We're putting a powered lifting exoskeleton into warehouses for pilot trials: a full-body suit that someone wears to pick up, carry and set down crates all shift. People there lift 30 kg by hand and their backs pay for it. I need units on real users soon, and about ten over the year. The suit has to take both the crate and its own weight to the floor, so the wearer only steers and keeps the balance. Crates are up to 400 mm deep, front to back, with a hand hole in each end of at least 100 × 30 mm, so 15 kg hangs at each hole. It should raise a crate through 350 mm or more at 150 mm/s or faster, without the wearer bending.

Our first users are about 1.65 m tall and up to 70 kg, with size 41 feet; leg length needs a little adjustment. They must be able to walk, turn, sidestep and squat to a right angle at the knee. Worn but without a crate, it has to pass a door 700 mm wide and 2 m high. Floors are flat, dry and indoors. Keep it to 40 kg, and run it on 48 V like our other kit. The wearer and a helper each need a stop button, to IEC 60204-1. If it's stopped or loses power it mustn't drop the crate or fold up under the wearer.

We have a machine shop and an assembly bench. Outside we can call on foundries, forges, moulders, sheet-metal and welding shops, tube benders, extruders, printing bureaus, composite and rubber firms, gear cutters, a sewing room, board assemblers, and heat treaters and finishers.

---

**What the brief asks of the structure**

Each hand hole takes 150 N. The crate must hang clear of the wearer, so the hooks sit 603 mm ahead of the columns' fronts. The waist belt's front is at 245 mm, which leaves about 150 mm behind a 400 mm crate. With the frame leaning 8° forward, the hooks are 570 mm ahead of the hip axes at the bottom of the lift and 620 mm at the top. That sets three cases:

- Both feet down: 150 N × 0.62 m = 93 N m at each hip. The frame's weight behind the hips nearly balances the arms.
- One foot down, in a step: twice that, about 190 N m at the stance hip, and an estimated 199 with the other leg forward.
- Sideways in that step: crate, frame and swinging leg hang inboard of the stance hip and ask about 167 N m.

**1. Powered legs outside the wearer's legs**

A backpack frame without legs would put some 55 kg on the wearer: the crate, and about 26 kg of frame and arms. Sprung, unpowered legs can't follow a 93 N m moment that comes and goes with the crate. So each leg has a driven hip and knee, and its own path to the floor.

**2. Arms that slide**

A boom swinging from the shoulder with 0.6 m of reach needs 150 N × 0.6 m = 90 N m, another hip-sized drive on each side. A rigid arm on a vertical rail needs only crate, arm and hook: about 177 N.

- A 100 W motor with 150:1 on a 35 mm pulley radius gives 0.12 × 150 × 0.7 / 0.035 = 360 N, at 195 mm/s.
- Travel is 400 mm. With the knees slightly bent, the claws run from about 420 to 820 mm above the floor.
- The rail's two blocks stand 62 mm apart and take 150 N × 0.653 m / 0.062 m = 1.6 kN each.
- The arm is two 3 mm truss plates on spacer bars. Two 6 mm dowels, 74 mm apart, pass its 88 N m to the carriage at 1.2 kN each.

**3. Leg drives that fit the doorway**

A 163 mm motor on the joint's axis, outside the leg plate, would make the suit over 2 × (249 + 163) = 824 mm wide. So the motor lies beside the joint, points inboard, and drives through a toothed belt.

- The belt also supplies ratio. A 160:1 strain wave reducer alone gives 0.48 × 160 × 0.7 = 54 N m at the motor's peak; with 54:14 teeth before it, the hip has 103 N m rated and 207 peak.
- The knee has 300:1, for 50 N m rated and 100 peak. I estimate 66 N m in a loaded step and 76 in a loaded squat.
- The knee uses a closed reducer unit whose crossed roller bearing is the joint. The hip uses a stronger component set, with a separate 70 mm crossed roller bearing.

**4. A hip that lets the wearer sidestep but doesn't sag**

A free roll hinge would drop the frame inward onto its stop at every step. Driving it needs 167 N m, nearly another hip drive on each side. Weight only ever rolls the stance hip inward, so a one-way spring serves.

- A 570 N/mm polyurethane spring on a 53 mm lever gives 570 × 53² = 1.6 kN m/rad. A loaded step rolls the hip about 5.4° of its 16°.
- When the leg swings out, the lever leaves the spring.
- The roll shaft works hardest: an estimated 300 N m on 18 mm is about 530 MPa. It is 42CrMo4 with a hardened, ground journal. Every loaded step repeats that stress, so its fatigue life at the bracket's face has to be worked out and tested.

**5. Turning, leg length and feet**

- A plain-bearing swivel in the thigh turns 35° each way, and a spherical bearing at the ankle is free.
- Leg tubes are 25.4 mm 7075. The hip's whole peak on the thigh tube's 1,360 mm³ section modulus gives 152 MPa. Three index holes at one end of each tube move its length 10 mm either way.
- The ankle stands 67 mm outboard of the shoe's middle, so the ground plate runs out 86 mm to carry the load inside the sole.
- A two-bolt cycling shoe gives a stiff sole and firm threads. It stands on a force sensor that feels only the wearer.

**6. Holding without power**

All six drives have spring-applied brakes: 0.4 × 617 = 247 N m at the hip, 120 at the knee, and 0.6 × 50 / 0.035 = 860 N at the lift. Cutting power at once could catch a foot in the air, so the stop is category 1: the lifts halt, a lifted foot comes down, the brakes close after 1 s and the main switch opens after 1.5 s.

**7. Bought parts and cables**

Motors, reducers, brakes, bearings, rails, belts, encoders, force sensors and the 48 V 10 Ah pack are bought. Leg looms hang in spiral-wrapped loops at hip and knee, so the joints don't pull them. The grip's cable loops from column to arm. On the right arm it passes two cut edges within 0.3 mm, so a braided sleeve covers it there. There are no hoses.

**Making ten a year**

No piece justifies a mould, die or pattern.

- Flat load-bearing plates: laser-cut 6061 or 7075, with bearing seats finished on the mill and most threads tapped in jigs. The stepped hip plates are milled all over. Windows have rounded corners.
- Joint heads, brackets and clamps: milled from block, mostly 7075 in the legs and 6061 in the frame. Bores that must line up are cut in one set-up.
- Shafts, input caps, pulleys, sensor and guard posts: turned.
- Casings, beam and equipment box: bent 5052 sheet.
- Drive and gear covers, grips and stop boxes: sintered PA12, which takes their curves without tools.
- The arms' long spacer bars, leg and frame tubes: sawn stock, drilled in jigs.
- Harness: cut and sewn webbing, cloth and foam.

**Assembly and service**

1. Build the input caps, then the knee, hip and lift drives on their plates.
2. Join pelvis tube, hip brackets, spine and beam; fit the equipment box and columns.
3. Stack each arm flat round its carriage, screws last; fit rails, belts, arms, the lift and column looms, and then the casings.
4. Hang the frame by its eye. Build the legs on the bench and slide each in on its roll shaft; one end screw and one set screw hold it.
5. Swing each leg out a little and slip in the roll spring.
6. Fit hooks, the other looms, back plate, battery and harness. Zero the sensors and try the stops.

Drive covers come off with two screws; the battery with two thumb screws.

**Check against the brief**

- 30 kg crate, standing: not shown. At 8° of lean, over the whole lift, each hip needs up to 93 of its rated 103 N m, a thin margin that rests on an estimated 70% efficiency. That has to be measured, and the stronger motors below must cover any shortfall. Leaning further asks more: to be tested. On one leg it uses up to 199 of 207 N m peak, too much for standing there. The 4% to spare in a step rests on estimates at both ends: to be tested with a full crate.
- All shift: missed for constant walking with a full crate. With each leg alone on the floor for 40% of the time and both down for 20%, the hip's motor heats as at a steady √(0.4 × 199² + 0.2 × 93²) = 133 N m or more, above its 103, so carries must be short. The hips need stronger motors, rated well above 133 / (617 × 0.7) = 0.31 N m and with a peak that also covers a swinging crate; the reducers may have to grow too. The pack's 480 Wh allows a mean of 60 W over 8 h; how often it needs changing is to be tested.
- Lift: met, 400 mm at 195 mm/s against 350 and 150, with the wearer upright for hand holes from about 420 mm above the floor. Lower ones need a squat.
- Hand holes: met; the claw is 90 mm wide and 24.4 mm high at its tips, for a hole of 100 × 30 mm.
- Door: met, 599 mm wide and 1.73 m high with straight legs and the hooks held straight, against 700 mm and 2 m.
- Squat: the knee bends to 120°. The torque is above the knee's rating, so only for short spells: to be tested. With a tall crate the squat may have to end sooner, to keep it off the knee drives.
- Walking, turning, sidestepping: joint ranges are there; to be tested with wearers, as is how little of the load they feel.
- Floors: the soles are 10 mm rubber; their grip on your floors is to be tested.
- Fit: 10 mm either way in thigh and shank, and size 41 shoes; to be tested on the first users. A 70 kg wearer standing on one foot puts 687 N on its sensor, which takes 1,500.
- Mass: missed. I estimate 46 kg against 40; the large reducers, brakes and springs are what hold the load. The suit carries itself, so can you accept 46 kg and what stronger hips, reserve supply and covers add?
- 48 V: met; the pack, motors and lift brakes are all 48 V parts.
- Stop buttons: one on the waist belt, one behind the right column; the sequence is to be tested to IEC 60204-1.
- Power loss: missed in mid-step. The brakes' ratings exceed the holding loads above, but they then close at once, which can catch a foot in the air. A reserve supply behind the fuses must keep the drives and their controls live until that foot is down, and a stop must cut it off too; its size has to be worked out.
- Ten a year: no moulds, dies or patterns; not costed. The first units have no date yet: it depends on the open points below.

Weak spots I leave open or must still mend:

- The joint stops, column slots and roll-spring gap are unguarded and can hurt a finger. They need covers that leave the joints their range.
- The knee drives reach 180 mm ahead of the knee and can meet a low-hanging crate in a step or squat. The controller must first raise the crate clear of them, and end a squat where the lift no longer can, since the claws sink with the hips. Both limits have to be worked out for your tallest crate.
- 100 N sideways at an arm's nose moves it by an estimated 10 mm. If wearers can't place a crate well with that, the arm must be stiffened.
- The 3 mm radius behind the spring's seat must stay smooth: a crack would drop the hip onto its stop in mid-step. A lever 18 mm deep would have little fatigue reserve there. At 22 mm the bending stress is about (18/22)² = 67% of that, but the lever must still be fatigue-tested.

The model that follows doesn't have the stronger hip motors, the reserve supply or the covers, and the crate and squat limits aren't set. All of these hold up its release, and so do the fatigue tests of lever and roll shaft and, until you accept it, the mass.

design.py (build123d, millimetres) builds the pieces and their assembly, and ends with product, the parts list, where each made piece names the folder of its shop programs. Its other words: bodies: what moves as one, the first standing still; joins: how the copies of a body hold; joints: a tree, each at 0 in the pose drawn; stops: copies that meet at the end of a range; couples: gears, screws, belts and cables; order: each copy with the way it comes from, and how far; show: about six seconds of the product at work; bends: pressed aside as the other moves; carries: the load of its use; yearly: how many are made in a year; spec: the ratings, loads, sizes and flows of such a product; drives: what moves each axis; tools: tool points with their payload; balances: it walks, flies, swims or balances; harnesses: wires and cables with their ends, holds and runs, cut to length. Part 1 of 6:

FILE: design.py
"""Ground-supported lifting exoskeleton: two powered legs carry a twin-column back frame with two belt lifts."""

import functools
import math
from collections import defaultdict, namedtuple

from build123d import *


# ---- Stock
PANEL_SHEET, THIN_SKIN, SKIN, CAP_SHEET, BEAM_SHEET, SHEET = 0.61, 0.91, 1.21, 1.9, 1.9, 3.04
THIN_PLATE, MID_PLATE, PLATE, THICK_PLATE = 4.76, 6.35, 7.94, 9.53
BEND_R = 2
TUBE_D = 25.4
THIGH_WALL, SHANK_WALL = 4.763, 3
ROD_D, ROD_WALL = 15.875, 1.5

# ---- Metric threads: pitch, clearance drill
PITCH = {3: 0.5, 4: 0.7, 5: 0.8, 6: 1, 8: 1.25, 10: 1.5, 16: 1}
TAP_DRILL = {3: 2.5, 4: 3.3, 5: 4.2, 6: 5, 8: 6.8, 10: 8.5}
CLEAR = {3: 3.4, 4: 4.5, 5: 5.5, 6: 6.6, 8: 9, 10: 11}
LEAD = 0.5  # lead-in chamfer
TIGHT = 0.01  # interference of a bearing seat

# ---- Skeleton. The back frame has its own axes: x across, y rearward from the columns' fronts, z up from their feet.
FRAME_Y, FRAME_LEAN = 150, 8
LEG_X, ROLL_Z = 222, -10
HIP_Y, HIP_Z, HIP_DRIVE_RISE = -25, -112, 11
THIGH, SHANK, ANKLE_HEIGHT = 355, 330, 160
LIFT_LOW, LIFT_TRAVEL = 146, 400  # the carriage's middle

# ---- Pose and ranges; 1 is the wearer's left, -1 the right
HIP_FLEX, KNEE_FLEX = 32, 32.5
TOE_OUT, LIFT_UP = {1: 12, -1: -3}, {1: 85, -1: 104}
HOOK_LEAN, HOOK_TURN = {1: 8, -1: 7}, {1: 12, -1: 0}
HIP_RANGE, KNEE_RANGE, ANKLE_RANGE = (-15, 90), (0, 120), (-30, 35)
ROLL_RANGE, SWIVEL_RANGE, ANKLE_SWAY = 16, 35, 15

# ---- Drive. Its axes: z along the joint from the plate's output side, x toward the motor.
GROOVE_PITCH, PITCH_LINE, GROOVE_W, GROOVE_DEEP, BELT_BACK = 5, 0.57, 3.1, 2.2, 1.7  # HTD 5M
GROOVE_FLARE, GROOVE_TIP_R = 6, 0.48  # HTD 5M
SMALL_TEETH, LARGE_TEETH, LIFT_TEETH = {"hip": 14, "knee": 18, "lift": 18}, 54, 44
REDUCTION = {"hip": 160, "knee": 100, "lift": 50}
HIP_CENTRES, LEG_CENTRES, LIFT_CENTRES = 156.8, 157.4, 93.1  # belts 490-5M, 500-5M and 375-5M
BELT_Z, BELT_W = 32, 9  # over the plate
Gear = namedtuple("Gear", "plate d pilot long pcd screws screw_long cap_pilot o_ring output_d bore output_pcd output_m")
LEG_GEAR = Gear(THICK_PLATE, 85, 73, 23.6, 79, 18, 35, 67, 70, 58, 24, 42, 8)  # the knee's strain wave unit CSD-25-2UH
LIFT_GEAR = Gear(PLATE, 70, 58, 18.8, 64, 12, 30, 53, 56, 45, 18, 34, 6)  # strain wave unit CSD-20-2UH
OUTPUT_Z, CAP_FLANGE, SHAFT_D, SHAFT_FLAT = -1, 3.5, 10, 4
WAVE_Z, SEAL_Z, INPUT_BEARINGS_Z, SLEEVE_LONG = (9, 18), 26.8, (21.5, 30), 3.5  # from the reducer's flange
SEAL_D, END_FLOAT = 16, 0.1
CUP_Z, CUP_D, CUP_BOSS_D, CUP_BOSS, CUP_BORE, CUP_PCD = -3, 62.2, 40, 3, 20, 30  # flexspline of the hip's strain wave set CSG-25-2A
SPLINE_D, SPLINE_PILOT, SPLINE_PCD, SPLINE_Z = 85, 67, 75, (CUP_Z + 24, CUP_Z + 34)  # its circular spline
ROLLER_BORE, ROLLER_D, ROLLER_Z, ROLLER_SHOULDERS = 70, 86, (3, 11), (74.4, 81.5)  # crossed roller bearing RA7008
ROLLER_SHIM = 0.2  # picked so that the gear case nips the bearing's split outer ring by 0.01 to 0.03
RIM_BORE, RIM_BACK, RIM_TOP = 64, -8, 14
RIM_GROOVE_D, RIM_GROOVE_W, RIM_RING = 68.25, 0.9, (3.5, 0.8)  # spiral retaining ring VSM-70
CASE_D, CASE_PCD, CASE_FLANGE = 98.5, 93, 5
PULLEY_Z, PULLEY_WEB, PULLEY_W, PULLEY_PCD = 39.5, 3, 11.5, 21
MOTOR_D, MOTOR_PCD, MOTOR_PILOT, MOTOR_SHAFT, MOTOR_Z = 32, 24, 16, 6, 25
LEG_MOTOR_LONG, LIFT_MOTOR_LONG = 163, 95
LEG_SHAFT_LONG, LIFT_SHAFT_LONG = 17.5, 20.5
MOTOR_SOCKET, MOTOR_SOCKET_X, MOTOR_BAND = (12, 24, 14), 22, 95  # the leg motor's Mini-Fit Jr header, and the band on its case
MOUNT_FOOT, MOUNT_WALL, MOUNT_SCREWS = 6, 3, [(130, -9), (130, 9)]
COVER_R, COVER_NOSE_R, COVER_WALL, COVER_TOP, COVER_RIM, POST_LONG = 52, 22, 2, 1.5, 4, 45
COVER_POSTS = [(58, 0), (114, 0)]
NOSE_GUARD, NOSE_RIVETS_Z, NOSE_RIVET_ANGLE = 0.5, (7, 22), 40
TAB_HALF, TAB_END = 24, 86
TAB_ROOT_R = 12  # each step bends the tabs of hip plate and knee plate at their roots
TAB_FLARE, HIP_DOWEL = [(44, 24), (TAB_HALF, 70)], 8  # the hip plate's tab bears the sideways moment of a step
TAB_BOSS, TAB_BOSS_GAP = 7, 2  # a boss on the inner face thickens that tab and the ring under it, clear of the hip head's neck
TAB_SCREWS, TAB_DOWELS = [(x, y) for x in (-17.5, 17.5) for y in (59, 79)], [(-17.5, 69), (17.5, 69)]
STOP_FACE, STOP_REACH_OUT, STOP_DEEP = 24, 46, 26  # the wedge on the thigh that stops the straight knee
STOP_PAD, STOP_PAD_W, STOP_PAD_X, STOP_POST_X, STOP_LONG = 3, 12, 39.5, (32.5, 54), 24
STOP_SCREW_X, STOP_PITCH = 48, 12
STOP_MID = STOP_PAD - STOP_FACE + STOP_LONG / 2
STOP_SCREWS = [(STOP_SCREW_X, STOP_MID + y * STOP_PITCH / 2) for y in (-1, 1)]
LEG_Z, HEAD_BACK, ENCODER_Z = -18, -35, -37
ENCODER_SCREWS, ENCODER_ARM_SCREWS = [(0, -14.5), (0, 14.5)], [(66, -7), (66, 7)]
ENCODER_DOWELS, ENCODER_NOSE = [(56, 0), (76, 0)], 10

# ---- Thigh and shank; x runs along the link from its joint
SOCKET_D, SOCKET_DEEP, LUG_HALF, LUG_OUT, PINCH_OUT, PINCH_AT = 33, 50, 8, 25, 19.5, (7, 22)
SLIT, SAW_D, SAW_IN, SAW_OUT, LUG_ROOT = 1.6, 63, 19, 41.5, 13
SOCKET_BORE = TUBE_D + 0.1
INDEX_AT, INDEX_SEAT, INDEX_STEP, INDEX_HOLE = 12, 16, 10, 4.1  # a screw clocks each tube and sets the leg's length
HEAD_D, HEAD_HALF, HEAD_SEAT, NECK_R = 60, 17, -11, 8.5
KNEE_BLOCK, KNEE_MOUTH, WEDGE_TIP, WEDGE_END, FOLD_PAD_AT = 60, 120, 29, 54, 48
HIP_BLOCK, HIP_MOUTH, BUSH_FLANGE_D, BUSH_FLANGE, THRUST_RING = 42, 98, 35, 1.5, 5
SOCKET_ROOT_R = 8  # the hip head's block runs out into its socket
LEDGE_R, LEDGE_BACK, LEDGE_ANGLE, LEDGE_ROOT = 43, 33, 51, 4.2  # the ledges beside the hip head's neck
BUSH_BORE, BUSH_AT, JOURNAL_END, JOURNAL_D, JOURNAL_PLAY, JOURNAL_FILLET = 28, 37, 22, 25, 0.05, 4
KEEPER_AT, KEEPER_SEAT, KEEPER_WINDOW = 30, 11, 13.5
COLLAR_D, COLLAR_AT, COLLAR_END, SWIVEL_MOUTH = 38, HIP_MOUTH + BUSH_FLANGE + THRUST_RING, 118, 168
LOCK_SCREWS_AT, LOCK_ANGLE = range(130, 158, 9), 55  # a row of set screws in the swivel's socket
SHANK_PAD, SHANK_MOUTH = (51, 87), 122
FORK_MOUTH, FORK_HALF, FORK_GAP, FORK_BORE = 80, 20, 14, 12.5

# ---- Foot; its origin is on the floor under the ankle, x outboard, y rearward
BALL_BORE, BALL_OUTER, BALL_W, BALL_RING_W, BALL_D = 10, 22, 12, 7, 18  # GEH10 spherical plain bearing
POST_EYE_R, RING_PCD, RING_FLANGE = 19, 30, 2.5
SOLE, SHOE_X, SHOE_HALF = 10, -67, 52
SENSOR_D, SENSOR_HIGH, SENSOR_PCD, SENSOR_PILOT, SENSOR_Y = 70, 24, 50, 20, -30
GROUND_TOP = SOLE + THICK_PLATE
SHOE_PLATE_Z = GROUND_TOP + SENSOR_HIGH
SHOE_Z = SHOE_PLATE_Z + MID_PLATE
SIDE_PLATE_X = -THICK_PLATE / 2 - PLATE
EDGE_SCREWS = (-182, -166, 36, 52)
POST_SCREWS = [(y, z) for y in (-9, 9) for z in (82, 110)]
TOE_Y, TOE_WIDE, TOE_HORN, TOE_SCREWS_X = -172, 104, 4, (-24, 24)
TOE_STOP, TOE_STOP_HIGH = [(0, TOE_Y)], SENSOR_HIGH - 1  # takes a toe-off past about 35 N m off the sensor
BALL_SCREWS, HEEL_SCREWS = [(-7, -100), (7, -100)], [(-14, 38), (14, 38)]  # SPD cleat plate and heel T-nuts

# ---- Hip roll
DRUM_D, DRUM_CHAMFER, HOUSING_Y = 68, 2, (-71, 9)
CHIN_X, CHIN_Y, CHIN_Z, CHIN_R, TAB_SEAT_TOP = (199, LEG_X - LEG_Z - TAB_BOSS), (-66, -12), -62, 9, -21
HUB_R, LOBE_R = 15, 10.5  # behind the drum, round the rear bush and the stop pin
DRUM_LIGHTS, DRUM_LIGHT_R, DRUM_LIGHT_D = range(-2, 120, 36), 24.5, 13.5
WEB_LIGHT_R, WEB_LIGHT_ANGLE = 21, 203
ROLL_SHAFT_D, ROLL_BUSH_D, ROLL_BUSH_LONG, ROLL_FLANGE_D, ROLL_FLANGE_W = 18, 20, 22, 26, 1  # wrapped flanged bush, ISO 3547
ROLL_FLANGE_R, ROLL_CHAMFER = 1, 1.2  # the chamfer clears the bend under the bush's flange
ROLL_HEAD_D, ROLL_HEAD_HIGH = 22.5, 3
ROLL_SEAT, ROLL_TAIL, ROLL_PLAY = 30, 36, 0.6  # 0.35 to 0.85 of end play at the five sizes' limits
ROLL_FLAT_AT, ROLL_FLAT = 22, 8
ROLL_JOURNAL_D = ROLL_SHAFT_D - 0.03
ROLL_RELIEF_D, ROLL_RELIEF_W, ROLL_RELIEF_R = 17.4, 2, 0.5  # the grinding wheel runs out in a relief under the head
ROLL_SKIN, ROLL_SKIN_IN = 3, 16  # the journal's hardened skin, and how far it reaches into the seat
SHELF_Y, SHELF_Z, SHELF_WIDE, SHELF_WALL, SHELF_RIB_Z, SHELF_LIP_Z = -16, 33, 56, 3, (14, 44), 20
SHELF_SCREWS = [(x, z) for x in (207, 219) for z in (39, 50)]
TOOTH_X, TOOTH_R, TOOTH_ANGLE = (211, 231), 34.5, 18  # the tooth between the hip head's ledges, which ends hip pitch both ways
ROLL_STOP_R, ROLL_STOP_ANGLE = 23, 160
ROLL_PIN_D, ROLL_PIN_LONG, ROLL_PIN_IN, ROLL_SLOT_DEEP = 10, 35, 26, 9
ROLL_BUFFER_D, ROLL_BUFFER_LONG = 14, 9  # polyurethane tube 14 x 10 on the stop pin
ROLL_SLOT_W, ROLL_SLOT_HALF = ROLL_BUFFER_D + 0.6, ROLL_RANGE - 0.7
SPRING_D, SPRING_BORE, SPRING_FREE, SPRING_FITTED = 40, 13.5, 50, 49.5  # the roll spring, ISO 10069-1
SPRING_ARM, GUIDE_LONG, GUIDE_ACCESS = 53, 18, 10
EAR_Z, EAR_TIP, EAR_ROOT_R = (24, 36), 5, 3  # the ear lies between the ways to the spigot's screws
BULGE_Z, BULGE_D, BULGE_DEEP = 6, 20, 14  # room for the squeezed spring
LEVER_DEEP, LEVER_TIP, LEVER_KEEL, LEVER_ROOT_R, LEVER_THROAT_R = 22, 4, (180, 205), 8.5, 6.5
LEVER_SEAT_R = 3  # the spring's seat runs into the lever's web on it
BRACKET_X, BRACKET_Y, BRACKET_UNDER, BRACKET_TOP, TAIL_Z = 192, (10, 122), 3, 56, -28
TAIL_OUTLINE = [(BRACKET_X, BRACKET_UNDER), (BRACKET_X, -20), (208, TAIL_Z), (232, TAIL_Z), (240, -20), (240, BRACKET_UNDER)]  # round the roll shaft
BRACKET_HOLLOW = (BRACKET_X + 5, 226)
BRACKET_CELLS = [((15, 42), 19), ((47, 77), 5), ((82, 117), 5)]  # (walls, floor); a rib stands behind the ear and one behind the spigot
COLUMN_BOLTS, COLUMN_DOWELS = [(y, z) for y in (24, 106) for z in (14, 43)], [(66, 12), (80, 46)]
PELVIS, PELVIS_WALL, PELVIS_Z, SPIGOT_LONG, SPIGOT_PLAY = 50.8, 2.1, 30, 28, 0.6
PELVIS_Y = BRACKET_Y[1] - PELVIS / 2
SPIGOT_SCREWS = [(178, PELVIS_Z + z) for z in (-14, 14)]  # they clamp the tube's walls on the spigot

# ---- Column and lift
COLUMN_X, COLUMN_Y, COLUMN_HIGH = 257, (2, 170), 720  # the plate's outer face
COLUMN_IN = COLUMN_X - PLATE
CASING_WIDE, CASING_DEEP, SLOT_X, SLOT_Z = 35, 125, 282.5, (88, 612)
CASING_OUT = CASING_WIDE + THIN_SKIN
CASING_POSTS = [(28, 86), (28, 612)]
TOP_CAP_SCREWS, FOOT_CAP_SCREWS = (20, 105), (42, 88)
STRIP_Z, STRIP_SCREWS = (8, 612), [20, *range(160, 600, 100)]
PANEL_Y, PANEL_Z, SEAM_Y, SEAM_W = (3, 169), (58, 614), 104, 1  # the two panels on the plate's inner face
PANEL_PITCH, PANEL_ROWS = 27, (106, 256, 406)
FRONT_PANEL_SCREWS = [(10 + PANEL_PITCH * k, 565) for k in range(4)] + [(10 + PANEL_PITCH * k, z) for k in (0, 3) for z in PANEL_ROWS]
REAR_PANEL_SCREWS = [(110 + PANEL_PITCH * k, 608) for k in range(3)] + [(110 + PANEL_PITCH * k, z) for k in (0, 2) for z in PANEL_ROWS]
FRONT_WINDOWS = [((14.5, 37), z) for z in ((100, 212), (220, 332), (340, 446), (454, 556))]
REAR_WINDOWS = [((114.5, 159.5), z) for z in ((64, 188), (212, 278), (302, 434), (456, 543), (565, 601))]
COLUMN_POCKETS, COLUMN_POCKET = [((94, 142), (618, 708)), ((120, 162), (8, 54))], 4.8
LIFT_Y, LIFT_Z, IDLER_Z, ECCENTRIC = 50, 666, 41, 1.5
LIFT_BELT_X, LIFT_BELT_W, LIFT_PULLEY_W = 2.5, 15, 18  # from the plate
RAIL_Z, RAIL_LONG, RAIL_PITCH, BLOCK_HIGH, BLOCK_HOLES, BLOCK_AT = 86, 520, 40, 16, 25, 31  # MGN15H
RAIL_W, BLOCK_W, RAIL_SINK, BLOCK_SINK, CHANNEL_PLAY = 15, 32, 1, 4, 0.2  # rail and blocks lie in channels, and are set true before they are screwed down
RAIL_SCREWS = [RAIL_PITCH * (k + 0.5) for k in range(RAIL_LONG // RAIL_PITCH)]
LIFT_STOP, LIFT_STOP_Y, LIFT_STOP_SCREWS, BUFFER = (9.525, 30, 19.05), 7.5, (-7.5, 7.5), 4
BLOCK_SEAT = 21.5  # keeps the screws off the floor of the blocks' threads
LIMIT_Y, LIMIT_HIGH, LIMIT_SCREWS = 100, 16, (-8, 8)
LIMIT_WIRE_HOLE, STOP_WIRE_HOLE, WIRE_HOLE_D = (114, 200), (138, 290), 13
CLAMP_SCREWS, CLAMP_SEAT = [(23, -18), (23, 18)], 28.8
CARRIAGE_BACK, CARRIAGE_STEP, TONGUE_PLAY = 33, 3, 0.4
GEAR_POSTS = [(x, y) for x in (-38, 112) for y in (-38, 38)]
GEAR_Z = PLATE + POST_LONG
GEAR_TOP = GEAR_Z + THIN_PLATE
LIFT_MOTOR_Z, SLIDE_SCREWS = GEAR_TOP + SHEET, (-26, 26)
BRAKE_PCD, BRAKE_SQUARE = 56, 10
GEAR_COVER_SCREWS = (-24, 24)
BEAM_Y, BEAM_HALF, BEAM_X = 110, 50, COLUMN_X - GEAR_TOP
BEAM_SCREWS = [(x, LIFT_Z + z) for x in (-176, 176) for z in (-37, 37)]
CLEAT, CLEAT_SCREWS = (12.7, 28.575, 86), (-12, 12)
BACK_SCREWS_Z = (LIFT_Z - 25, LIFT_Z + 25)
STAY_X, STAY_Y, STAY_DEEP, STAY_PITCH = 134, 121, 13.5, 66
BEAM_STAYS, STAY_SCREWS = [(-STAY_X, STAY_Y), (STAY_X, STAY_Y)], [(x * STAY_X, LIFT_Z + z * STAY_PITCH / 2) for x in (-1, 1) for z in (-1, 1)]
SPINE_SCREW, SPINE_POST = [(0, 629)], 10
SPINE, SPINE_WALL, PLUG_LONG, PLUG_SCREWS, PLUG_FLANGE = (38.1, 25.4), 2, 50, (12, 38), 3
SPINE_Y = BRACKET_Y[1] + SPINE[1] / 2
CRUSH_D = 14
SPINE_Z = (PELVIS_Z - PLUG_LONG / 2, LIFT_Z + BEAM_HALF - BEAM_SHEET - PLUG_FLANGE)
STOP_BOX_Y, STOP_BOX_SCREWS = (127, 180), [(150, LIFT_Z - 28), (150, LIFT_Z + 28)]

# ---- Arm; its origin is level with the carriage's middle
ROOT_HALF, ROOT_BACK, ROOT_FRONT = 54, -3, -200
NOSE_FRONT, NOSE_BACK, NOSE_TOP, NOSE_CHIN, NOSE_FOOT, NOSE_BLOCK = -628, -578, -221, -246, -288, 34
BAR_W, BAR_T = 23.812, 7.938
ROOT_SCREWS_Y = [-14 - 43 * k for k in range(5)]
CARRIAGE_SCREWS = [(-14, -25), (-14, 0), (-14, 25), (-48, 0), (-68, -10), (-68, 10)]
CARRIAGE_DOWELS, DOWEL_HOLE, DOWEL_SLOT = [(-14, -37), (-14, 37)], 6.02, 7
NOSE_SCREWS = [(NOSE_FRONT + 10, NOSE_FOOT + 17), (NOSE_BACK - 10, NOSE_FOOT + 17)]
PIN_BESIDE, PIN_HOLE = 10, 3.1  # two pins place each bar on the inner plate
NOSE_PINS = [(y, z + PIN_BESIDE) for y, z in NOSE_SCREWS]
ROOT_PINS_Y = (ROOT_SCREWS_Y[0] + 6, ROOT_SCREWS_Y[-1] - 6)
CHORD_PITCH, CHORD_END, TOP_BAYS, BOTTOM_BAYS = 92, 10, 5, 4
ROOT_SLOT, CABLE_BUSH_Y, CABLE_BUSH_HOLE = (28, 10), sum(ROOT_SCREWS_Y[:2]) / 2, -8
TRUSS_EDGE, TRUSS_WEB = 13, 11
EYE_RISE, EYE_BORE, EYE_WIRE, SHACKLE_WIRE, SHACKLE_GAP, SHACKLE_LONG = 15, 14, 5, 4, 9, 38

# ---- Hook and grip; the origin is under the eye bolt, x outboard
HOOK_X, HOOK_LONG, HOOK_BAR, HOOK_SEAT = 9, 197, (-30, 18, 16), 4.2
ROD_CLAMP_END, ROD_CLAMP_HALF, ROD_CLAMP_FOOT = -76, 10.5, 5
ROD_CLAMP_SCREWS = [(y, -HOOK_BAR[2] / 2) for y in (-14.3, 14.3)]
HOOK_SCREWS, CLAW_SCREWS = [(HOOK_X + THICK_PLATE / 2, y) for y in (-12, 12)], [(-34, -158), (0, -158), (34, -158)]
CLAW_HALF, CLAW_TOP, CLAW_R = 45, -142, 6
ROD_X, ROD_TOP, GRIP_Z, ROD_PINCH_X, ROD_SLOT_Z = -58, 300, (222, 342), -71, 135

# ---- Electrics
BOX_HALF, BOX_Y, BOX_TOP = 247.4, (36, BRACKET_Y[1]), 270
BOX_FOOT_SCREWS = [(238, 62), (238, 92)]
LID_X, LID_SCREWS_X, LID_SCREW_Y, LID_SCREW_Z = (21.6, BOX_HALF - 1), (-20, 20), 112, 44
LID_MID = sum(LID_X) / 2
BOARD_T, STANDOFF = 1.6, 8
DRIVE_BOARD, DRIVE_BOARD_AT, SMALL_BOARD = (190, 104), (118, 168), (130, 54)
LEG_PLUG_PEGS, LEG_PLUG_Y = {"hip": (-34.6, -9.4), "knee": (5.2, 38.8)}, 45.3  # Mini-Fit Jr 5569
HOOD, HOOD_AT, HOOD_WALL, HOOD_EAR = (150, 62, 84), (156, 70), 2, 82
SLOT_Y, FLOOR_SLOT, ROOF_SLOT = 56, (118, 140, 16), (42, 70, 40, 26)
GRIP_WIRE_HOLE, GRIP_WIRE_BORE = (240, 54), 6
TIE_MOUNT, TIE_MOUNT_HIGH, DRIVE_TIE_X = 19, 4.5, 116
BATTERY, BATTERY_GAP, SWITCH_X = (370, 62, 100), 8, 150
CRADLE_PEGS = [(175, -12), (175, 12)]
BACK_SENSOR_Z, POST_Y, POST_BOLTS = 330, MID_PLATE + SENSOR_HIGH, (-23, 23)
POST_D, POST_FLANGE, POST_WEB, POST_EARS, RING_DOWEL = 62, 7, 18, (20, 12), 10
RIB, RIB_X, RIB_Z, RIB_SCREWS_Z = (6.35, 19.05), 39.5, (PELVIS_Z - 11, 370), (70, 130, 190, 250, 300, 360)
GUARD_X, GUARD_D, GUARD_NECK, GUARD_HOLE, GUARD_GAP = 26, 12, 8, 11.5, 2.5  # the back sensor's overload stops

# ---- Body harness
WEB, PAD, CLOTH = 2, 8, 1
BACK_PAD, BACK_PAD_R = [(50, 125), (50, 380), (70, 420), (70, 486)], 14
SHOULDER_W, CHEST_W, WAIST_W, PAD_W = 45, 38, 50, 60
SHOULDER_X, SHOULDER_TOP, SHOULDER_SPLAY, CHEST_Y = 100, 556, 5, -198
CHEST_Z, WAIST_Z, WAIST_HALF, WAIST_FRONT, WAIST_BUCKLE_X = 364, 87, 136, -245, 30
SHOULDER_SCREWS_Z, WAIST_SCREWS = (440, 470), [(-50, WAIST_Z), (50, WAIST_Z)]
# From its buckle a strap runs in folds: (straight before it, skew, angle, inner radius), and then straight to its end.
SIDE_FOLDS, SIDE_END, SIDE_TAIL = [(50, 55, -32, 20), (72, -60, 46, 20)], 148, 34
THIGH_FOLDS = [(27, -6, -89, 40), (50, -52, -32, 40), (28, -10, -84, 40), (55, 35, -88, 40), (74, 19, -87, 40)]
THIGH_END, THIGH_TAIL = 52, 54  # 750 long: 590 round the thigh as worn, 690 let out
STUDS_AT, STUD_SHANK = (0.25, 0.68), 4
STRAP_END, CHEST_TAB_LONG, HIP_TAB_TURN, HIP_TAB_LONG = 362, 52, -52, 84
TURN_BACK, BIGHT_GAP = 20, 4.4
BUCKLE_BAR, WAIST_BAR, CHEST_BAR = 16, 26, 16  # from a buckle's middle to the bar that the webbing goes round
REEVE_X, REEVE_R, REEVE_FLAT, REEVE_DIP, DIP_R, LIP = -4, 2.2, 6, 30, 4, (13, 20)  # a free end turns round the middle bar, and dips under the lip
CHEST_PROUD, CHEST_LADDER_X, CHEST_SLIDER_X, CHEST_SLIDER = 18, -31, 45, 22
CHEST_FOLDS, CHEST_END = [(29, 0, -45, 22), (6.4, 0, 45, 22)], 43
CHEST_HANG, CHEST_TAIL = (40, 36, -180, REEVE_R), 100  # the chest strap lets out by 100 and takes in by 40
FLAP_X = (-PAD_W / 2, 9)
BELT_STOP_Y, BELT_STOP_HIGH, BELT_STOP_SEAT = (-118, -80), 30, 5  # the wearer's own stop button
BELT_STOP_SCREWS = [(sum(BELT_STOP_Y) / 2 + 4, z) for z in (-18, 18)]


# ======== Features. An axis "X" takes points (y, z), "Y" takes (x, z), "Z" takes (x, y).

def on_axis(axis, point, level):
    u, v = point
    return Vector({"X": (level, u, v), "Y": (u, level, v), "Z": (u, v, level)}[axis])


def mouth(axis, point, start, end):
    """A place at start whose Z points away from end."""
    out = on_axis(axis, (0, 0), start - end).normalized()
    return Plane(on_axis(axis, point, start), x_dir=on_axis(axis, (1, 0), 0), z_dir=out).location


def polar(radius, angle, centre=(0, 0)):
    return centre[0] + radius * math.cos(math.radians(angle)), centre[1] + radius * math.sin(math.radians(angle))


def touch_point(point, centre, radius, sense):
    """Where a tangent from the point meets a circle; sense 1 takes the one that lies counter-clockwise."""
    reach = Vector(point) - Vector(centre)
    return polar(radius, math.degrees(math.atan2(reach.Y, reach.X) + sense * math.acos(radius / reach.length)), centre)


def bolt_circle(diameter, count, first=0, centre=(0, 0)):
    return [polar(diameter / 2, first + 360 * k / count, centre) for k in range(count)]


def corners(size, inset=5):
    return [(x * (size[0] / 2 - inset), y * (size[1] / 2 - inset)) for x in (-1, 1) for y in (-1, 1)]


def both_sides(points):
    return points + [(-u, v) for u, v in reversed(points)]


def turned(profile, places=(Location(),), mode=Mode.ADD):
    """Revolves an outline of (radius, z) about Z at each place."""
    section = Face(Wire.make_polygon([(r, 0, z) for r, z in dict.fromkeys(profile)]))
    with Locations(*places):
        add(Solid.revolve(section, 360, Axis.Z), mode=mode)


def boss(axis, points, d, start, end, lead=0):
    long, r = abs(end - start), d / 2
    turned([(0, 0), (r, 0), (r, lead - long), (r - lead, -long), (0, -long)], [mouth(axis, p, start, end) for p in points])


def hole(axis, points, d, start, end, lead=0):
    deep, r = abs(end - start), d / 2
    turned([(0, 0), (r + lead, 0), (r, -lead), (r, -deep), (0, -deep)], [mouth(axis, p, start, end) for p in points], Mode.SUBTRACT)


def blind_thread(axis, points, m, start, end):
    """A thread from start to end, drilled three pitches deeper."""
    deep, core = abs(end - start), TAP_DRILL[m] / 2
    floor = deep + 3 * PITCH[m]
    outline = [(0, 0), (m / 2, 0), (m / 2, -deep), (core, -deep), (core, -floor), (0, -floor - 0.6 * core)]
    turned(outline, [mouth(axis, p, start, end) for p in points], Mode.SUBTRACT)


def countersunk(axis, points, m, start, end):
    """For the head of ISO 10642."""
    hole(axis, points, CLEAR[m], start, end, lead=(2.24 * m - CLEAR[m]) / 2)


def block(x, y, z, mode=Mode.ADD):
    with Locations((sum(x) / 2, sum(y) / 2, sum(z) / 2)):
        Box(*(abs(b - a) for a, b in (x, y, z)), mode=mode)


def sketch_plane(axis, level):
    return {"X": Plane.YZ.offset(level), "Y": Plane.XZ.offset(-level), "Z": Plane.XY.offset(level)}[axis]


def prism(axis, points, start, end, radius=0, mode=Mode.ADD):
    """Extrudes a polygon with rounded corners."""
    with BuildSketch(sketch_plane(axis, start)) as outline:
        Polygon(*points, align=None)
        if radius:
            fillet(outline.vertices(), radius)
    extrude(outline.sketch, abs(end - start), dir=on_axis(axis, (0, 0), end - start).normalized(), mode=mode)


def pad(axis, u, v, start, end, radius, mode=Mode.ADD):
    prism(axis, [(u[0], v[0]), (u[1], v[0]), (u[1], v[1]), (u[0], v[1])], start, end, radius, mode)


def pocket(axis, u, v, start, end, radius):
    pad(axis, u, v, start, end, radius, Mode.SUBTRACT)


def window(axis, points, start, end, radius):
    prism(axis, points, start, end, radius, Mode.SUBTRACT)


def slots(axis, points, long, wide, start, end, angle=0, mode=Mode.SUBTRACT):
    with BuildSketch(sketch_plane(axis, start)) as outline:
        with Locations(*points):
            SlotOverall(long, wide, rotation=angle)
    extrude(outline.sketch, abs(end - start), dir=on_axis(axis, (0, 0), end - start).normalized(), mode=mode)


def hexagon(across, start, end, mode=Mode.ADD):
    prism("Z", bolt_circle(across / math.cos(math.pi / 6), 6), start, end, mode=mode)


def span(size, middle=0):
    return middle - size / 2, middle + size / 2


def bent(axis, path, layer, start, end):
    """Sheet or webbing along a path of corners (u, v, radius); layer gives its two faces, measured to the left of the path."""
    points = [Vector(p[:2]) for p in path]
    ways = [(b - a).normalized() for a, b in zip(points, points[1:])]
    lefts = [Vector(-w.Y, w.X) for w in ways]
    with BuildSketch(sketch_plane(axis, start)) as section:
        with BuildLine():
            for shift in layer:
                last = points[0] + lefts[0] * shift
                for k in range(1, len(path) - 1):
                    turn = math.atan2(ways[k - 1].cross(ways[k]).Z, ways[k - 1].dot(ways[k]))
                    setback = path[k][2] * abs(math.tan(turn / 2))
                    into = points[k] - ways[k - 1] * setback + lefts[k - 1] * shift
                    Line(last, into)
                    last = points[k] + ways[k] * setback + lefts[k] * shift
                    TangentArc(into, last, tangent=ways[k - 1])
                Line(last, points[-1] + lefts[-1] * shift)
            for k in (0, -1):
                Line(*(points[k] + lefts[k] * shift for shift in layer))
        make_face()
    extrude(section.sketch, abs(end - start), dir=on_axis(axis, (0, 0), end - start).normalized())


def teardrop(large, small, centres, start, end, mode=Mode.ADD, plane=Plane.XY):
    """Two circles on the plane's X axis and their common tangents."""
    angle = math.degrees(math.acos((large - small) / centres))
    with BuildSketch(plane.offset(start)) as outline:
        with BuildLine():
            ThreePointArc(polar(large, angle), (-large, 0), polar(large, -angle))
            ThreePointArc(polar(small, -angle, (centres, 0)), (centres + small, 0), polar(small, angle, (centres, 0)))
            for a in (angle, -angle):
                Line(polar(large, a), polar(small, a, (centres, 0)))
        make_face()
    extrude(outline.sketch, end - start, dir=plane.z_dir, mode=mode)


def pulley_radius(teeth):
    return round(teeth * GROOVE_PITCH / math.tau - PITCH_LINE, 2)


def groove_side(teeth, cutter=0):
    """One side of a groove on the X axis, or the path of a cutter of that radius along it:
    the root's centre, the flank's two ends, the tip radius's centre, and where it meets the rim."""
    rim, root_r = pulley_radius(teeth), GROOVE_W / 2
    root, flank, normal = Vector(rim - GROOVE_DEEP + root_r, 0), Vector(polar(1, GROOVE_FLARE)), Vector(polar(1, GROOVE_FLARE + 90))
    beside = root + normal * (root_r + GROOVE_TIP_R)
    tip = beside + flank * (math.sqrt((rim - GROOVE_TIP_R) ** 2 - beside.dot(normal) ** 2) - beside.dot(flank))
    points = root, root + normal * (root_r - cutter), tip - normal * (GROOVE_TIP_R + cutter), tip, tip.normalized() * (rim + cutter)
    return [(p.X, p.Y) for p in points]


def belt_grooves(teeth, start, end):
    _, low, high, _, rim = groove_side(teeth)
    with BuildSketch(mode=Mode.PRIVATE) as groove:
        with BuildLine():
            ThreePointArc(low, (pulley_radius(teeth) - GROOVE_DEEP, 0), (low[0], -low[1]))
            for side in (1, -1):
                first, second, third = ((x, side * y) for x, y in (low, high, rim))
                Line(first, second)
                RadiusArc(second, third, -side * GROOVE_TIP_R)
                Line(third, (rim[0] + 2, 0))
        make_face()
    with BuildSketch(Plane.XY.offset(start)) as grooves:
        with PolarLocations(0, teeth):
            add(groove.sketch)
    extrude(grooves.sketch, end - start, dir=(0, 0, 1), mode=Mode.SUBTRACT)


def tube_socket(root, end, z=LEG_Z):
    """A pinch clamp for a leg tube along X, with its lug and slit toward -Z."""
    boss("X", [(0, z)], SOCKET_D, root, end)
    block((root, end), span(SOCKET_D), (z - LUG_OUT, z - LUG_ROOT), Mode.SUBTRACT)
    block((root, end), span(2 * LUG_HALF), (z - LUG_OUT, z))
    hole("X", [(0, z)], SOCKET_BORE, end, end - SOCKET_DEEP, 2 * LEAD)
    hole("Z", [(end - INDEX_AT, 0)], 8, z + SOCKET_D / 2, z + INDEX_SEAT)
    hole("Z", [(end - INDEX_AT, 0)], 4, z + INDEX_SEAT, z)
    slots("Y", [(end, z - SAW_OUT)], SAW_D + 2 * SAW_IN, SAW_D, -SLIT / 2, SLIT / 2)
    hole("Y", pinch_points(end, z), CLEAR[5], LUG_HALF, 0)
    hole("Y", pinch_points(end, z), 5, 0, -LUG_HALF)


def pinch_points(end, z=LEG_Z):
    return [(end - back, z - PINCH_OUT) for back in PINCH_AT]


def other_hand(piece):
    with BuildPart() as part:
        add(piece)
        mirror(about=Plane.XZ, mode=Mode.REPLACE)
    return part.part


def gear_screws(gear):
    return bolt_circle(gear.pcd, gear.screws, 180 / gear.screws)


def output_screws(gear, count=4):
    """Four of the output's eight threads carry its torque."""
    return bolt_circle(gear.output_pcd, count, 45)


def either_side(points):
    return points + [(u, -v) for u, v in reversed(points)]


CENTRE = [(0, 0)]
PULLEY_SCREWS = bolt_circle(PULLEY_PCD, 3)
MOTOR_SCREWS = bolt_circle(MOTOR_PCD, 4, 45)
SENSOR_SCREWS = bolt_circle(SENSOR_PCD, 4, 45)
BRAKE_SCREWS = bolt_circle(BRAKE_PCD, 3, 60)
PULLEY_LIGHTS, PULLEY_LIGHT_D = bolt_circle(51, 6, 30), 18
RING_SCREWS = bolt_circle(RING_PCD, 4, 45)
CUP_SCREWS, SPLINE_SCREWS, CASE_SCREWS = bolt_circle(CUP_PCD, 8, 22.5), bolt_circle(SPLINE_PCD, 16), bolt_circle(CASE_PCD, 18)


# ======== Drives

def drive_plate(dowel, low=0):
    """What the knee's and the hip's plates have in common."""
    top = THICK_PLATE
    teardrop(COVER_R, COVER_NOSE_R, LEG_CENTRES, low, top)
    pad("Z", span(2 * TAB_HALF), (0, TAB_END), low, top, 5)
    hole("Z", COVER_POSTS + MOUNT_SCREWS, 4, top, 0)
    hole("Z", TAB_SCREWS, CLEAR[5], top, low)
    hole("Z", TAB_DOWELS, dowel + 0.02, top, low)
    slots("Z", [(LEG_CENTRES - 0.5, 0)], MOTOR_D + 4, MOTOR_D + 1, 0, top)  # room to tension the belt
    slots("Z", [(86, y) for y in (-20, 0, 20)], 38, 10, 0, top)  # lightening, too narrow for a finger


def make_drive_plate():
    top = LEG_GEAR.plate
    with BuildPart() as part:
        drive_plate(6)
        upright = part.edges().filter_by(Axis.Z).filter_by_position(Axis.X, -COVER_R, COVER_R)
        fillet(upright.filter_by_position(Axis.Y, TAB_HALF, COVER_R), TAB_ROOT_R)
        hole("Z", gear_screws(LEG_GEAR), 3, top, 0)
        hole("Z", STOP_SCREWS, CLEAR[5], top, 0)
        for face in (0, top):  # it serves either knee, so both mouths have a lead-in
            hole("Z", CENTRE, LEG_GEAR.pilot, face, top - face, LEAD)
    return part.part


@functools.cache
def make_left_hip_plate():
    """Seats the outer ring of the hip's crossed roller bearing on a shoulder; the boss under its tab lies level with the frame."""
    boss_foot, everywhere = HEAD_HALF + TAB_BOSS_GAP, span(3 * LEG_CENTRES)
    in_boss = [p for p, (_, z) in zip(CASE_SCREWS, hip_tab(CASE_SCREWS)) if z > HIP_Z + boss_foot]
    with BuildPart() as part:
        prism("Z", both_sides(TAB_FLARE), -TAB_BOSS, THICK_PLATE)
        drive_plate(HIP_DOWEL, -TAB_BOSS)
        upright = part.edges().filter_by(Axis.Z).filter_by_position(Axis.X, -COVER_R, COVER_R)
        fillet([e for e in upright if abs(e.center().X) > TAB_HALF - 1 and 0 < e.center().Y < TAB_FLARE[1][1] + 1], TAB_ROOT_R)
        with Locations(Rot(0, 0, -HIP_DRIVE_RISE)):
            block(everywhere, (-LEG_CENTRES, boss_foot), (-TAB_BOSS, 0), Mode.SUBTRACT)
            block((COVER_R, everywhere[1]), everywhere, (-TAB_BOSS, 0), Mode.SUBTRACT)
        blind_thread("Z", in_boss, 3, THICK_PLATE, THICK_PLATE - 8)
        hole("Z", [p for p in CASE_SCREWS if p not in in_boss], 3, THICK_PLATE, 0)
        hole("Z", CENTRE, ROLLER_SHOULDERS[1], THICK_PLATE, -TAB_BOSS)
        hole("Z", CENTRE, ROLLER_D, THICK_PLATE, ROLLER_Z[0] - ROLLER_SHIM, 0.3)
    return part.part


def make_right_hip_plate():
    return other_hand(make_left_hip_plate())


def make_hip_gear_case():
    """Centres on the crossed roller bearing's outer ring, clamps it, and carries the circular spline"""
    low, flange, high = THICK_PLATE, THICK_PLATE + CASE_FLANGE, SPLINE_Z[0]
    seat, shoulder, pilot, body = ROLLER_D / 2, ROLLER_SHOULDERS[1] / 2, SPLINE_PILOT / 2, SPLINE_D / 2 + 1
    with BuildPart() as part:
        turned([(seat + 0.3, low), (CASE_D / 2, low), (CASE_D / 2, flange), (body, flange), (body, high), (pilot + LEAD, high), (pilot, high - LEAD),
                (pilot, RIM_TOP + 0.5), (shoulder, RIM_TOP + 0.5), (shoulder, ROLLER_Z[1]), (seat, ROLLER_Z[1]), (seat, low + 0.3)])
        hole("Z", CASE_SCREWS, CLEAR[3], flange, low)
        hole("Z", SPLINE_SCREWS, 4, high, RIM_TOP)
    return part.part


def bearing_hub(low, flange_top):
    """An input cap's outline from its flange over the hub and down its bore: the seal lies between two 6800 bearings in H7 seats."""
    seat, hub, (lower, upper) = 19.01 / 2, 13.5, INPUT_BEARINGS_Z
    shoulder = lower + 5 + END_FLOAT
    return [(hub, flange_top), (hub, upper + 5), (seat + LEAD, upper + 5), (seat, upper + 5 - LEAD), (seat, upper), (SEAL_D / 2, upper),
            (SEAL_D / 2, shoulder), (seat, shoulder), (seat, low + LEAD), (seat + LEAD, low)]


def make_input_cap(gear):
    """Closes a reducer unit and carries the input shaft"""
    face, rim, pilot = gear.long, gear.d / 2, gear.cap_pilot / 2 - 0.01
    with BuildPart() as part:
        turned([(pilot - LEAD, face - 2), (pilot, face - 2 + LEAD), (pilot, face), (rim, face), (rim, face + CAP_FLANGE), *bearing_hub(face - 2, face + CAP_FLANGE)])
        hole("Z", gear_screws(gear), CLEAR[3], face + CAP_FLANGE, face)
    return part.part


def make_hip_input_cap():
    """Its lip centres it on the circular spline; it and the gear case go on with flange sealant"""
    face, lip, rim = SPLINE_Z[1] - THICK_PLATE, SPLINE_D / 2, SPLINE_D / 2 + 2
    with BuildPart() as part:
        turned([(lip, face), (lip, face - 3 + LEAD), (lip + LEAD, face - 3), (rim, face - 3), (rim, face + CAP_FLANGE), *bearing_hub(face, face + CAP_FLANGE)])
        hole("Z", SPLINE_SCREWS, CLEAR[4], face + CAP_FLANGE, face)
    return part.part


def make_input_shaft():
    """A k5 seat for the inner rings; its flat drives the wave generator; it ends short of the hub, so that the end screw clamps the stack"""
    r, end, shoulder = (SHAFT_D + 0.004) / 2, WAVE_Z[0] + 0.3, INPUT_BEARINGS_Z[1] + 5
    with BuildPart() as part:
        turned([(0, end), (r - LEAD, end), (r, end + LEAD), (r, shoulder), (6.2, shoulder), (6.2, shoulder + 0.5), (14, shoulder + 0.5),
                (14, PULLEY_Z), (0, PULLEY_Z)])
        boss("Z", CENTRE, SHAFT_D - 0.02, PULLEY_Z, PULLEY_Z + PULLEY_WEB + 1.5, LEAD)
        block((SHAFT_FLAT, SHAFT_D), span(SHAFT_D), (end, WAVE_Z[1] + 0.5), Mode.SUBTRACT)
        blind_thread("Z", CENTRE, 4, end, end + 11)
        hole("Z", PULLEY_SCREWS, 3, PULLEY_Z, shoulder)
    return part.part


def make_shaft_sleeve():
    """Spaces the inner rings; the upper one is the seal's track"""
    with BuildPart() as part:
        turned([(5.05, 0), (5.7, 0), (6, 0.3), (6, SLEEVE_LONG - 0.3), (5.7, SLEEVE_LONG), (5.05, SLEEVE_LONG)])
    return part.part


def make_large_pulley():
    """A cup that puts the belt over the outer bearing"""
    r, low = pulley_radius(LARGE_TEETH), PULLEY_WEB - PULLEY_W
    with BuildPart() as part:
        turned([(0, 0), (r - 5.5, 0), (r - 5.5, low), (r, low), (r, PULLEY_WEB), (0, PULLEY_WEB)])
        hole("Z", CENTRE, SHAFT_D, 0, PULLEY_WEB, LEAD)
        belt_grooves(LARGE_TEETH, low, PULLEY_WEB)
        hole("Z", PULLEY_LIGHTS, PULLEY_LIGHT_D, PULLEY_WEB, 0)
        countersunk("Z", PULLEY_SCREWS, 3, PULLEY_WEB, 0)
    return part.part

def make_motor_mount():
    """Slides on the drive plate to tension the belt"""
    seat = MOTOR_Z
    with BuildPart() as part:
        boss("Z", CENTRE, MOTOR_D + 5, 0, seat + MOUNT_WALL)
        block((-36, 0), span(MOTOR_D + 5), (0, MOUNT_FOOT))
        fillet(part.edges().filter_by(Axis.Z).group_by(Axis.X)[0], 6)
        hole("Z", CENTRE, MOTOR_D + 0.5, 0, seat, LEAD)
        hole("Z", CENTRE, MOTOR_PILOT, seat, seat + MOUNT_WALL)
        countersunk("Z", MOTOR_SCREWS, 3, seat + MOUNT_WALL, seat)
        slots("Z", [(x - LEG_CENTRES, y) for x, y in MOUNT_SCREWS], 8, CLEAR[4], 0, MOUNT_FOOT)
    return part.part


def make_drive_cover():
    seat = POST_LONG + COVER_TOP
    with BuildPart() as part:
        teardrop(COVER_R, COVER_NOSE_R, LEG_CENTRES, 0, seat + SKIN)
        fillet(part.edges().group_by(Axis.Z)[-1], 2)
        with Locations((LEG_CENTRES, 0)):
            Cylinder(COVER_NOSE_R + NOSE_GUARD, POST_LONG, 140, rotation=(0, 0, -70), align=None)
        rivets = [Pos(LEG_CENTRES, 0, z) * Rot(0, 0, a) * Rot(0, 90, 0) * Pos(0, 0, COVER_NOSE_R) for z in NOSE_RIVETS_Z for a in span(2 * NOSE_RIVET_ANGLE)]
        turned([(0, 0), (2, 0), (2, 0.9), (1.2, 1.5), (0, 1.5)], rivets)
        teardrop(COVER_R - COVER_WALL, COVER_NOSE_R - COVER_WALL, LEG_CENTRES, 0, POST_LONG, Mode.SUBTRACT)
        teardrop(COVER_R - COVER_RIM, COVER_NOSE_R - COVER_RIM, LEG_CENTRES, seat, seat + SKIN, Mode.SUBTRACT)
        hole("Z", COVER_POSTS, 4.8, seat, POST_LONG)
    return part.part


def make_cover_panel():
    with BuildPart() as part:
        teardrop(COVER_R - COVER_RIM - 0.5, COVER_NOSE_R - COVER_RIM - 0.5, LEG_CENTRES, 0, SKIN)
        hole("Z", COVER_POSTS, CLEAR[4], SKIN, 0)
    return part.part


def make_stop_post():
    with BuildPart() as part:
        pad("Z", STOP_POST_X, span(STOP_LONG), 0, -STOP_DEEP, 1)
        blind_thread("Z", [(STOP_SCREW_X, y) for y in span(STOP_PITCH)], 5, 0, -12)
    return part.part


def make_stop_pad():
    with BuildPart() as part:
        pad("Z", span(STOP_PAD_W), span(STOP_DEEP - 2), 0, STOP_PAD, 1)
    return part.part


def make_encoder_arm():
    """Two dowels and a reamed seat centre the encoder on its magnet."""
    with BuildPart() as part:
        boss("Z", CENTRE, 40, 0, SHEET)
        pad("Z", (0, 81), span(26), 0, SHEET, 6)
        hole("Z", CENTRE, ENCODER_NOSE + 0.02, SHEET, 0)
        hole("Z", ENCODER_SCREWS, 3, SHEET, 0)
        hole("Z", ENCODER_DOWELS, 3.02, SHEET, 0)
        hole("Z", ENCODER_ARM_SCREWS, CLEAR[3], SHEET, 0)
    return part.part


# ======== Legs

def necked_disc(d, neck_end, start):
    """A disc that runs out into a neck along X, up to the reducer's output."""
    with BuildSketch(Plane.XY.offset(start)) as outline:
        Circle(d / 2)
        Rectangle(neck_end, 2 * HEAD_HALF, align=(Align.MIN, Align.CENTER))
        fillet(outline.vertices().filter_by_position(Axis.X, 1, d / 2), NECK_R)
    extrude(outline.sketch, OUTPUT_Z - start)


def joint_head(block_end):
    """The part of a thigh that a reducer turns."""
    necked_disc(HEAD_D, block_end, HEAD_BACK)
    hole("Z", CENTRE, 6.1, HEAD_BACK, HEAD_BACK + 3)  # for the encoder's magnet


def on_head(sketch):
    """The corners where something stands on a head's rim."""
    return [v for v in sketch.vertices() if abs(math.hypot(v.X, v.Y) - HEAD_D / 2) < 0.01 and abs(v.Y) > 0.01]


def make_hip_head():
    """Its rim carries the crossed roller bearing, and the flexspline bolts on the floor inside; a ledge ends hip flexion, and its tail extension.
    It serves either leg, so it has two ledges."""
    rim, groove, shoulder, (low, high) = ROLLER_BORE / 2 - 0.01, RIM_GROOVE_D / 2, ROLLER_SHOULDERS[0] / 2, ROLLER_Z
    ledge, tail = (polar(LEDGE_R, LEDGE_ANGLE + angle) for angle in (0, TOOTH_ANGLE + HIP_RANGE[1] - HIP_RANGE[0]))
    with BuildPart() as part:
        boss("X", [(0, LEG_Z)], SOCKET_D, HIP_BLOCK, HIP_MOUTH)
        block((LEDGE_BACK, HIP_BLOCK), span(HEAD_D), span(HEAD_D, LEG_Z))
        fillet(part.edges().filter_by(GeomType.CIRCLE).sort_by(Axis.X)[0], SOCKET_ROOT_R)
        block((LEDGE_BACK, HIP_MOUTH), span(2 * HEAD_HALF), (HEAD_BACK, OUTPUT_Z), Mode.INTERSECT)
        with BuildSketch(Plane.XY.offset(HEAD_BACK)) as ledges:
            Polygon(*either_side([(HIP_BLOCK, HEAD_HALF), (LEDGE_BACK, HEAD_HALF), (LEDGE_BACK, HEAD_D / 2), ledge,
                                  *((x / 2, y / 2) for x, y in (ledge, tail)), tail]), align=None)
            fillet([v for v in ledges.vertices() if abs(v.Y) > HEAD_D / 2 - 1 or v.X < -HEAD_D / 2], 1)
            Circle(HEAD_D / 2)
            fillet(on_head(ledges) + [v for v in ledges.vertices() if math.dist((v.X, abs(v.Y)), (LEDGE_BACK, HEAD_HALF)) < 0.01], LEDGE_ROOT)
        extrude(amount=RIM_BACK - HEAD_BACK)
        joint_head(HIP_BLOCK)
        necked_disc(2 * shoulder, HIP_BLOCK, RIM_BACK)
        turned([(0, RIM_BACK), (shoulder, RIM_BACK), (shoulder, low), (rim, low), (rim, high), (groove, high), (groove, high + RIM_GROOVE_W),
                (rim, high + RIM_GROOVE_W), (rim, RIM_TOP - 0.3), (rim - 0.3, RIM_TOP), (0, RIM_TOP)])
        hole("Z", CENTRE, RIM_BORE, RIM_TOP, CUP_Z + 1)
        hole("Z", CENTRE, CUP_BOSS_D + 1, RIM_TOP, CUP_Z)
        boss("Z", CENTRE, CUP_BORE - 0.02, CUP_Z, CUP_Z + 2.5, LEAD)
        blind_thread("Z", CUP_SCREWS, 6, CUP_Z, CUP_Z - 12.5)
        turned([(6, HEAD_BACK), (19, HEAD_BACK), (19, HEAD_BACK + 13), (6, HEAD_BACK + 13)], mode=Mode.SUBTRACT)  # lightening
        hole("X", [(0, LEG_Z)], BUSH_BORE, HIP_MOUTH, BUSH_AT, LEAD)
        hole("X", [(0, LEG_Z)], JOURNAL_D + 0.5, BUSH_AT, JOURNAL_END - 1)
        pocket("Z", span(10.4, KEEPER_AT), span(2 * KEEPER_WINDOW), HEAD_BACK, LEG_Z - 5, 2.5)  # ends the swivel
    return part.part


def lock_screws(angle):
    return [Rot(angle, 0, 0) * Pos(x, 0, TUBE_D / 2 + 4) for x in LOCK_SCREWS_AT]


def make_swivel():
    """The hip's torque bends its journal, which runs into the collar on a full radius; it serves either leg, so it is tapped front and back."""
    with BuildPart() as part:
        boss("X", CENTRE, JOURNAL_D - JOURNAL_PLAY, COLLAR_AT, JOURNAL_END, 1)
        boss("X", CENTRE, COLLAR_D, COLLAR_AT, COLLAR_END)
        fillet(part.edges().filter_by(GeomType.CIRCLE).group_by(Axis.X)[-2].sort_by(SortBy.RADIUS)[0], JOURNAL_FILLET)
        tube_socket(COLLAR_AT, SWIVEL_MOUTH, 0)
        for side in (1, -1):  # the flats beside the lug run out through the collar
            block((HIP_MOUTH, COLLAR_AT), (side * LUG_HALF, side * SOCKET_D), (-LUG_OUT, -LUG_ROOT), Mode.SUBTRACT)
        hole("Z", [(KEEPER_AT, 0)], 11, -JOURNAL_D / 2, -KEEPER_SEAT)
        blind_thread("Z", [(KEEPER_AT, 0)], 6, -KEEPER_SEAT, 10 - KEEPER_SEAT)
        with Locations(*lock_screws(LOCK_ANGLE), *lock_screws(-LOCK_ANGLE)):
            Hole(1.5, 5)
    return part.part


def make_thrust_ring():
    """Stands between the swivel's collar and the bush's flange, clear of the journal's radius."""
    bore, rim = JOURNAL_D / 2 + 0.05, BUSH_FLANGE_D / 2 + 0.5
    with BuildPart() as part:
        turned([(bore, 0), (rim, 0), (rim, THRUST_RING), (bore + JOURNAL_FILLET, THRUST_RING), (bore, THRUST_RING - JOURNAL_FILLET)])
    return part.part


@functools.cache
def make_right_knee_head():
    """The wedge on its front meets the padded post when the knee is straight; the pinch screws go in from behind."""
    with BuildPart() as part:
        with BuildSketch(Plane.XY.offset(-STOP_DEEP)) as wedge:
            Polygon((STOP_FACE, 0), (STOP_FACE, -STOP_REACH_OUT), (WEDGE_TIP, -STOP_REACH_OUT), (WEDGE_END, -HEAD_HALF), (KNEE_BLOCK, -HEAD_HALF),
                    (KNEE_BLOCK, 0), align=None)
            fillet(wedge.vertices().filter_by_position(Axis.X, WEDGE_END - 1, WEDGE_END + 1), NECK_R)
            fillet(wedge.vertices().group_by(Axis.Y)[0], 1)
            Circle(HEAD_D / 2)
            fillet(on_head(wedge), 6.5)
        extrude(amount=STOP_DEEP + OUTPUT_Z)
        joint_head(KNEE_BLOCK)
        boss("Z", CENTRE, LEG_GEAR.bore - 0.03, OUTPUT_Z, OUTPUT_Z + 3, LEAD)
        hole("Z", output_screws(LEG_GEAR), 14, HEAD_BACK, HEAD_SEAT)
        hole("Z", output_screws(LEG_GEAR), CLEAR[8], HEAD_SEAT, OUTPUT_Z)
        hole("Z", bolt_circle(LEG_GEAR.output_pcd, 4)[1:], 13, HEAD_BACK, HEAD_SEAT)  # lightening
        tube_socket(KNEE_BLOCK, KNEE_MOUTH)
        pocket("Z", (24, KNEE_BLOCK - 6), span(18), HEAD_BACK, OUTPUT_Z - 4, 7)
    return part.part


def make_left_knee_head():
    return other_hand(make_right_knee_head())


def leg_tube(between, wall, far_axis):
    """X runs from the knee's end, which bottoms; the far end has three index holes, and stands on the middle one."""
    long, first = between + 2 * SOCKET_DEEP - INDEX_STEP, SOCKET_DEEP - INDEX_AT
    with BuildPart() as part:
        with BuildSketch(Plane.YZ):
            Circle(TUBE_D / 2)
            Circle(TUBE_D / 2 - wall, mode=Mode.SUBTRACT)
        extrude(amount=long)
        hole("Z", [(first, 0)], INDEX_HOLE, TUBE_D, 0)
        hole(far_axis, [(long - first + k * INDEX_STEP, 0) for k in range(3)], INDEX_HOLE, TUBE_D, -TUBE_D)
    return part.part


def make_thigh_tube():
    return leg_tube(THIGH - SWIVEL_MOUTH - KNEE_MOUTH, THIGH_WALL, "Z")


def make_shank_tube():
    return leg_tube(SHANK - SHANK_MOUTH - FORK_MOUTH, SHANK_WALL, "Y")


FOLD_PAD = Rot(0, 0, 180 - KNEE_RANGE[1]) * mouth("Y", (FOLD_PAD_AT, -STOP_DEEP / 2), -HEAD_HALF - STOP_PAD, -HEAD_D)


def make_shank_block():
    """Its rear horn bears the pad that ends knee flexion; it serves either leg, so it has two"""
    horn = [tuple((FOLD_PAD * Pos(x, 0)).position)[:2] for x in span(STOP_PAD_W + 2)]
    (front, back), root = SHANK_PAD, 76
    with BuildPart() as part:
        with BuildSketch() as horns:
            Polygon(*either_side([(front, 12), *horn, (root, TAB_HALF), (back, TAB_HALF)])[::-1], align=None)
            hollows = [v for v in horns.vertices() if round(v.X, 3) in (front, root)]
            fillet([v for v in horns.vertices() if v not in hollows], 1)
            fillet([v for v in horns.vertices() if round(v.X, 3) in (front, root)], 7)
        extrude(amount=STOP_DEEP, dir=(0, 0, -1))
        block(SHANK_PAD, span(2 * HEAD_HALF), (ENCODER_Z, 0))
        tube_socket(back, SHANK_MOUTH)
        blind_thread("Z", [(y, x) for x, y in TAB_SCREWS], 5, 0, -12)
        hole("Z", [(y, x) for x, y in TAB_DOWELS], 5.99, 0, -13)
        blind_thread("Z", ENCODER_ARM_SCREWS, 3, ENCODER_Z, ENCODER_Z + 7)
        hole("Z", ENCODER_DOWELS, 2.99, ENCODER_Z, ENCODER_Z + 5.6)
    return part.part


def make_ankle_fork():
    """X runs up the shank, Y along the pin, Z forward."""
    with BuildPart() as part:
        with BuildSketch(Plane.XZ) as cheek:
            Polygon((-18, -21), (27, -21), (27, 27), (-18, 27), align=None)
            lower = cheek.vertices().group_by(Axis.X)[0].sort_by(Axis.Y)
            fillet(lower[0], 18)
            fillet(cheek.vertices().group_by(Axis.X)[0].sort_by(Axis.Y)[-1], 8)
        extrude(amount=FORK_HALF, both=True)
        tube_socket(27, FORK_MOUTH, 0)
        pocket("X", span(2 * FORK_GAP), (-40, 23), -18, 22, 6)
        block((-18, -6), span(2 * FORK_GAP), (0, 27), Mode.SUBTRACT)
        hole("Y", CENTRE, FORK_BORE, FORK_HALF, 0, LEAD)
        hole("Y", CENTRE, FORK_BORE, -FORK_HALF, 0, LEAD)
    return part.part


def make_ankle_pin():
    end = 0.5 - 2 * FORK_HALF
    with BuildPart() as part:
        boss("Z", CENTRE, 24, 0, 4, 1)
        boss("Z", CENTRE, FORK_BORE - 0.02, 0, BALL_W / 2 - FORK_HALF, 0.3)
        boss("Z", CENTRE, BALL_BORE - 0.02, 0, end, LEAD)
        blind_thread("Z", CENTRE, 5, end, end + 11)
    return part.part


def make_ankle_spacer():
    """Goes over the pin from outside the fork, and clamps the ball against the pin's shoulder"""
    with BuildPart() as part:
        boss("Z", CENTRE, FORK_BORE - 0.02, FORK_HALF - BALL_W / 2, 0, 0.3)
        hole("Z", CENTRE, BALL_BORE, 0, FORK_HALF)
    return part.part


def hip_tab(points):
    """Points of the hip's drive plate as (y, z) of the frame."""
    return [polar(math.hypot(*p), math.degrees(math.atan2(p[1], p[0])) + HIP_DRIVE_RISE, (HIP_Y, HIP_Z)) for p in points]


ROLL_AXIS = [(LEG_X, ROLL_Z)]
ROLL_KEY = [(BRACKET_Y[0] + ROLL_FLAT_AT, ROLL_Z)]
ROLL_STOP = [polar(ROLL_STOP_R, ROLL_STOP_ANGLE, ROLL_AXIS[0])]
SPRING_AT = (LEG_X - SPRING_ARM, BRACKET_Y[0] + SPRING_D / 2)
SPRING_X, SPRING_Y = (span(SPRING_D, middle) for middle in SPRING_AT)
LEVER_Z = EAR_Z[0] - SPRING_FITTED
ENCODER_SEAT_X = LEG_X - LEG_Z + ENCODER_Z
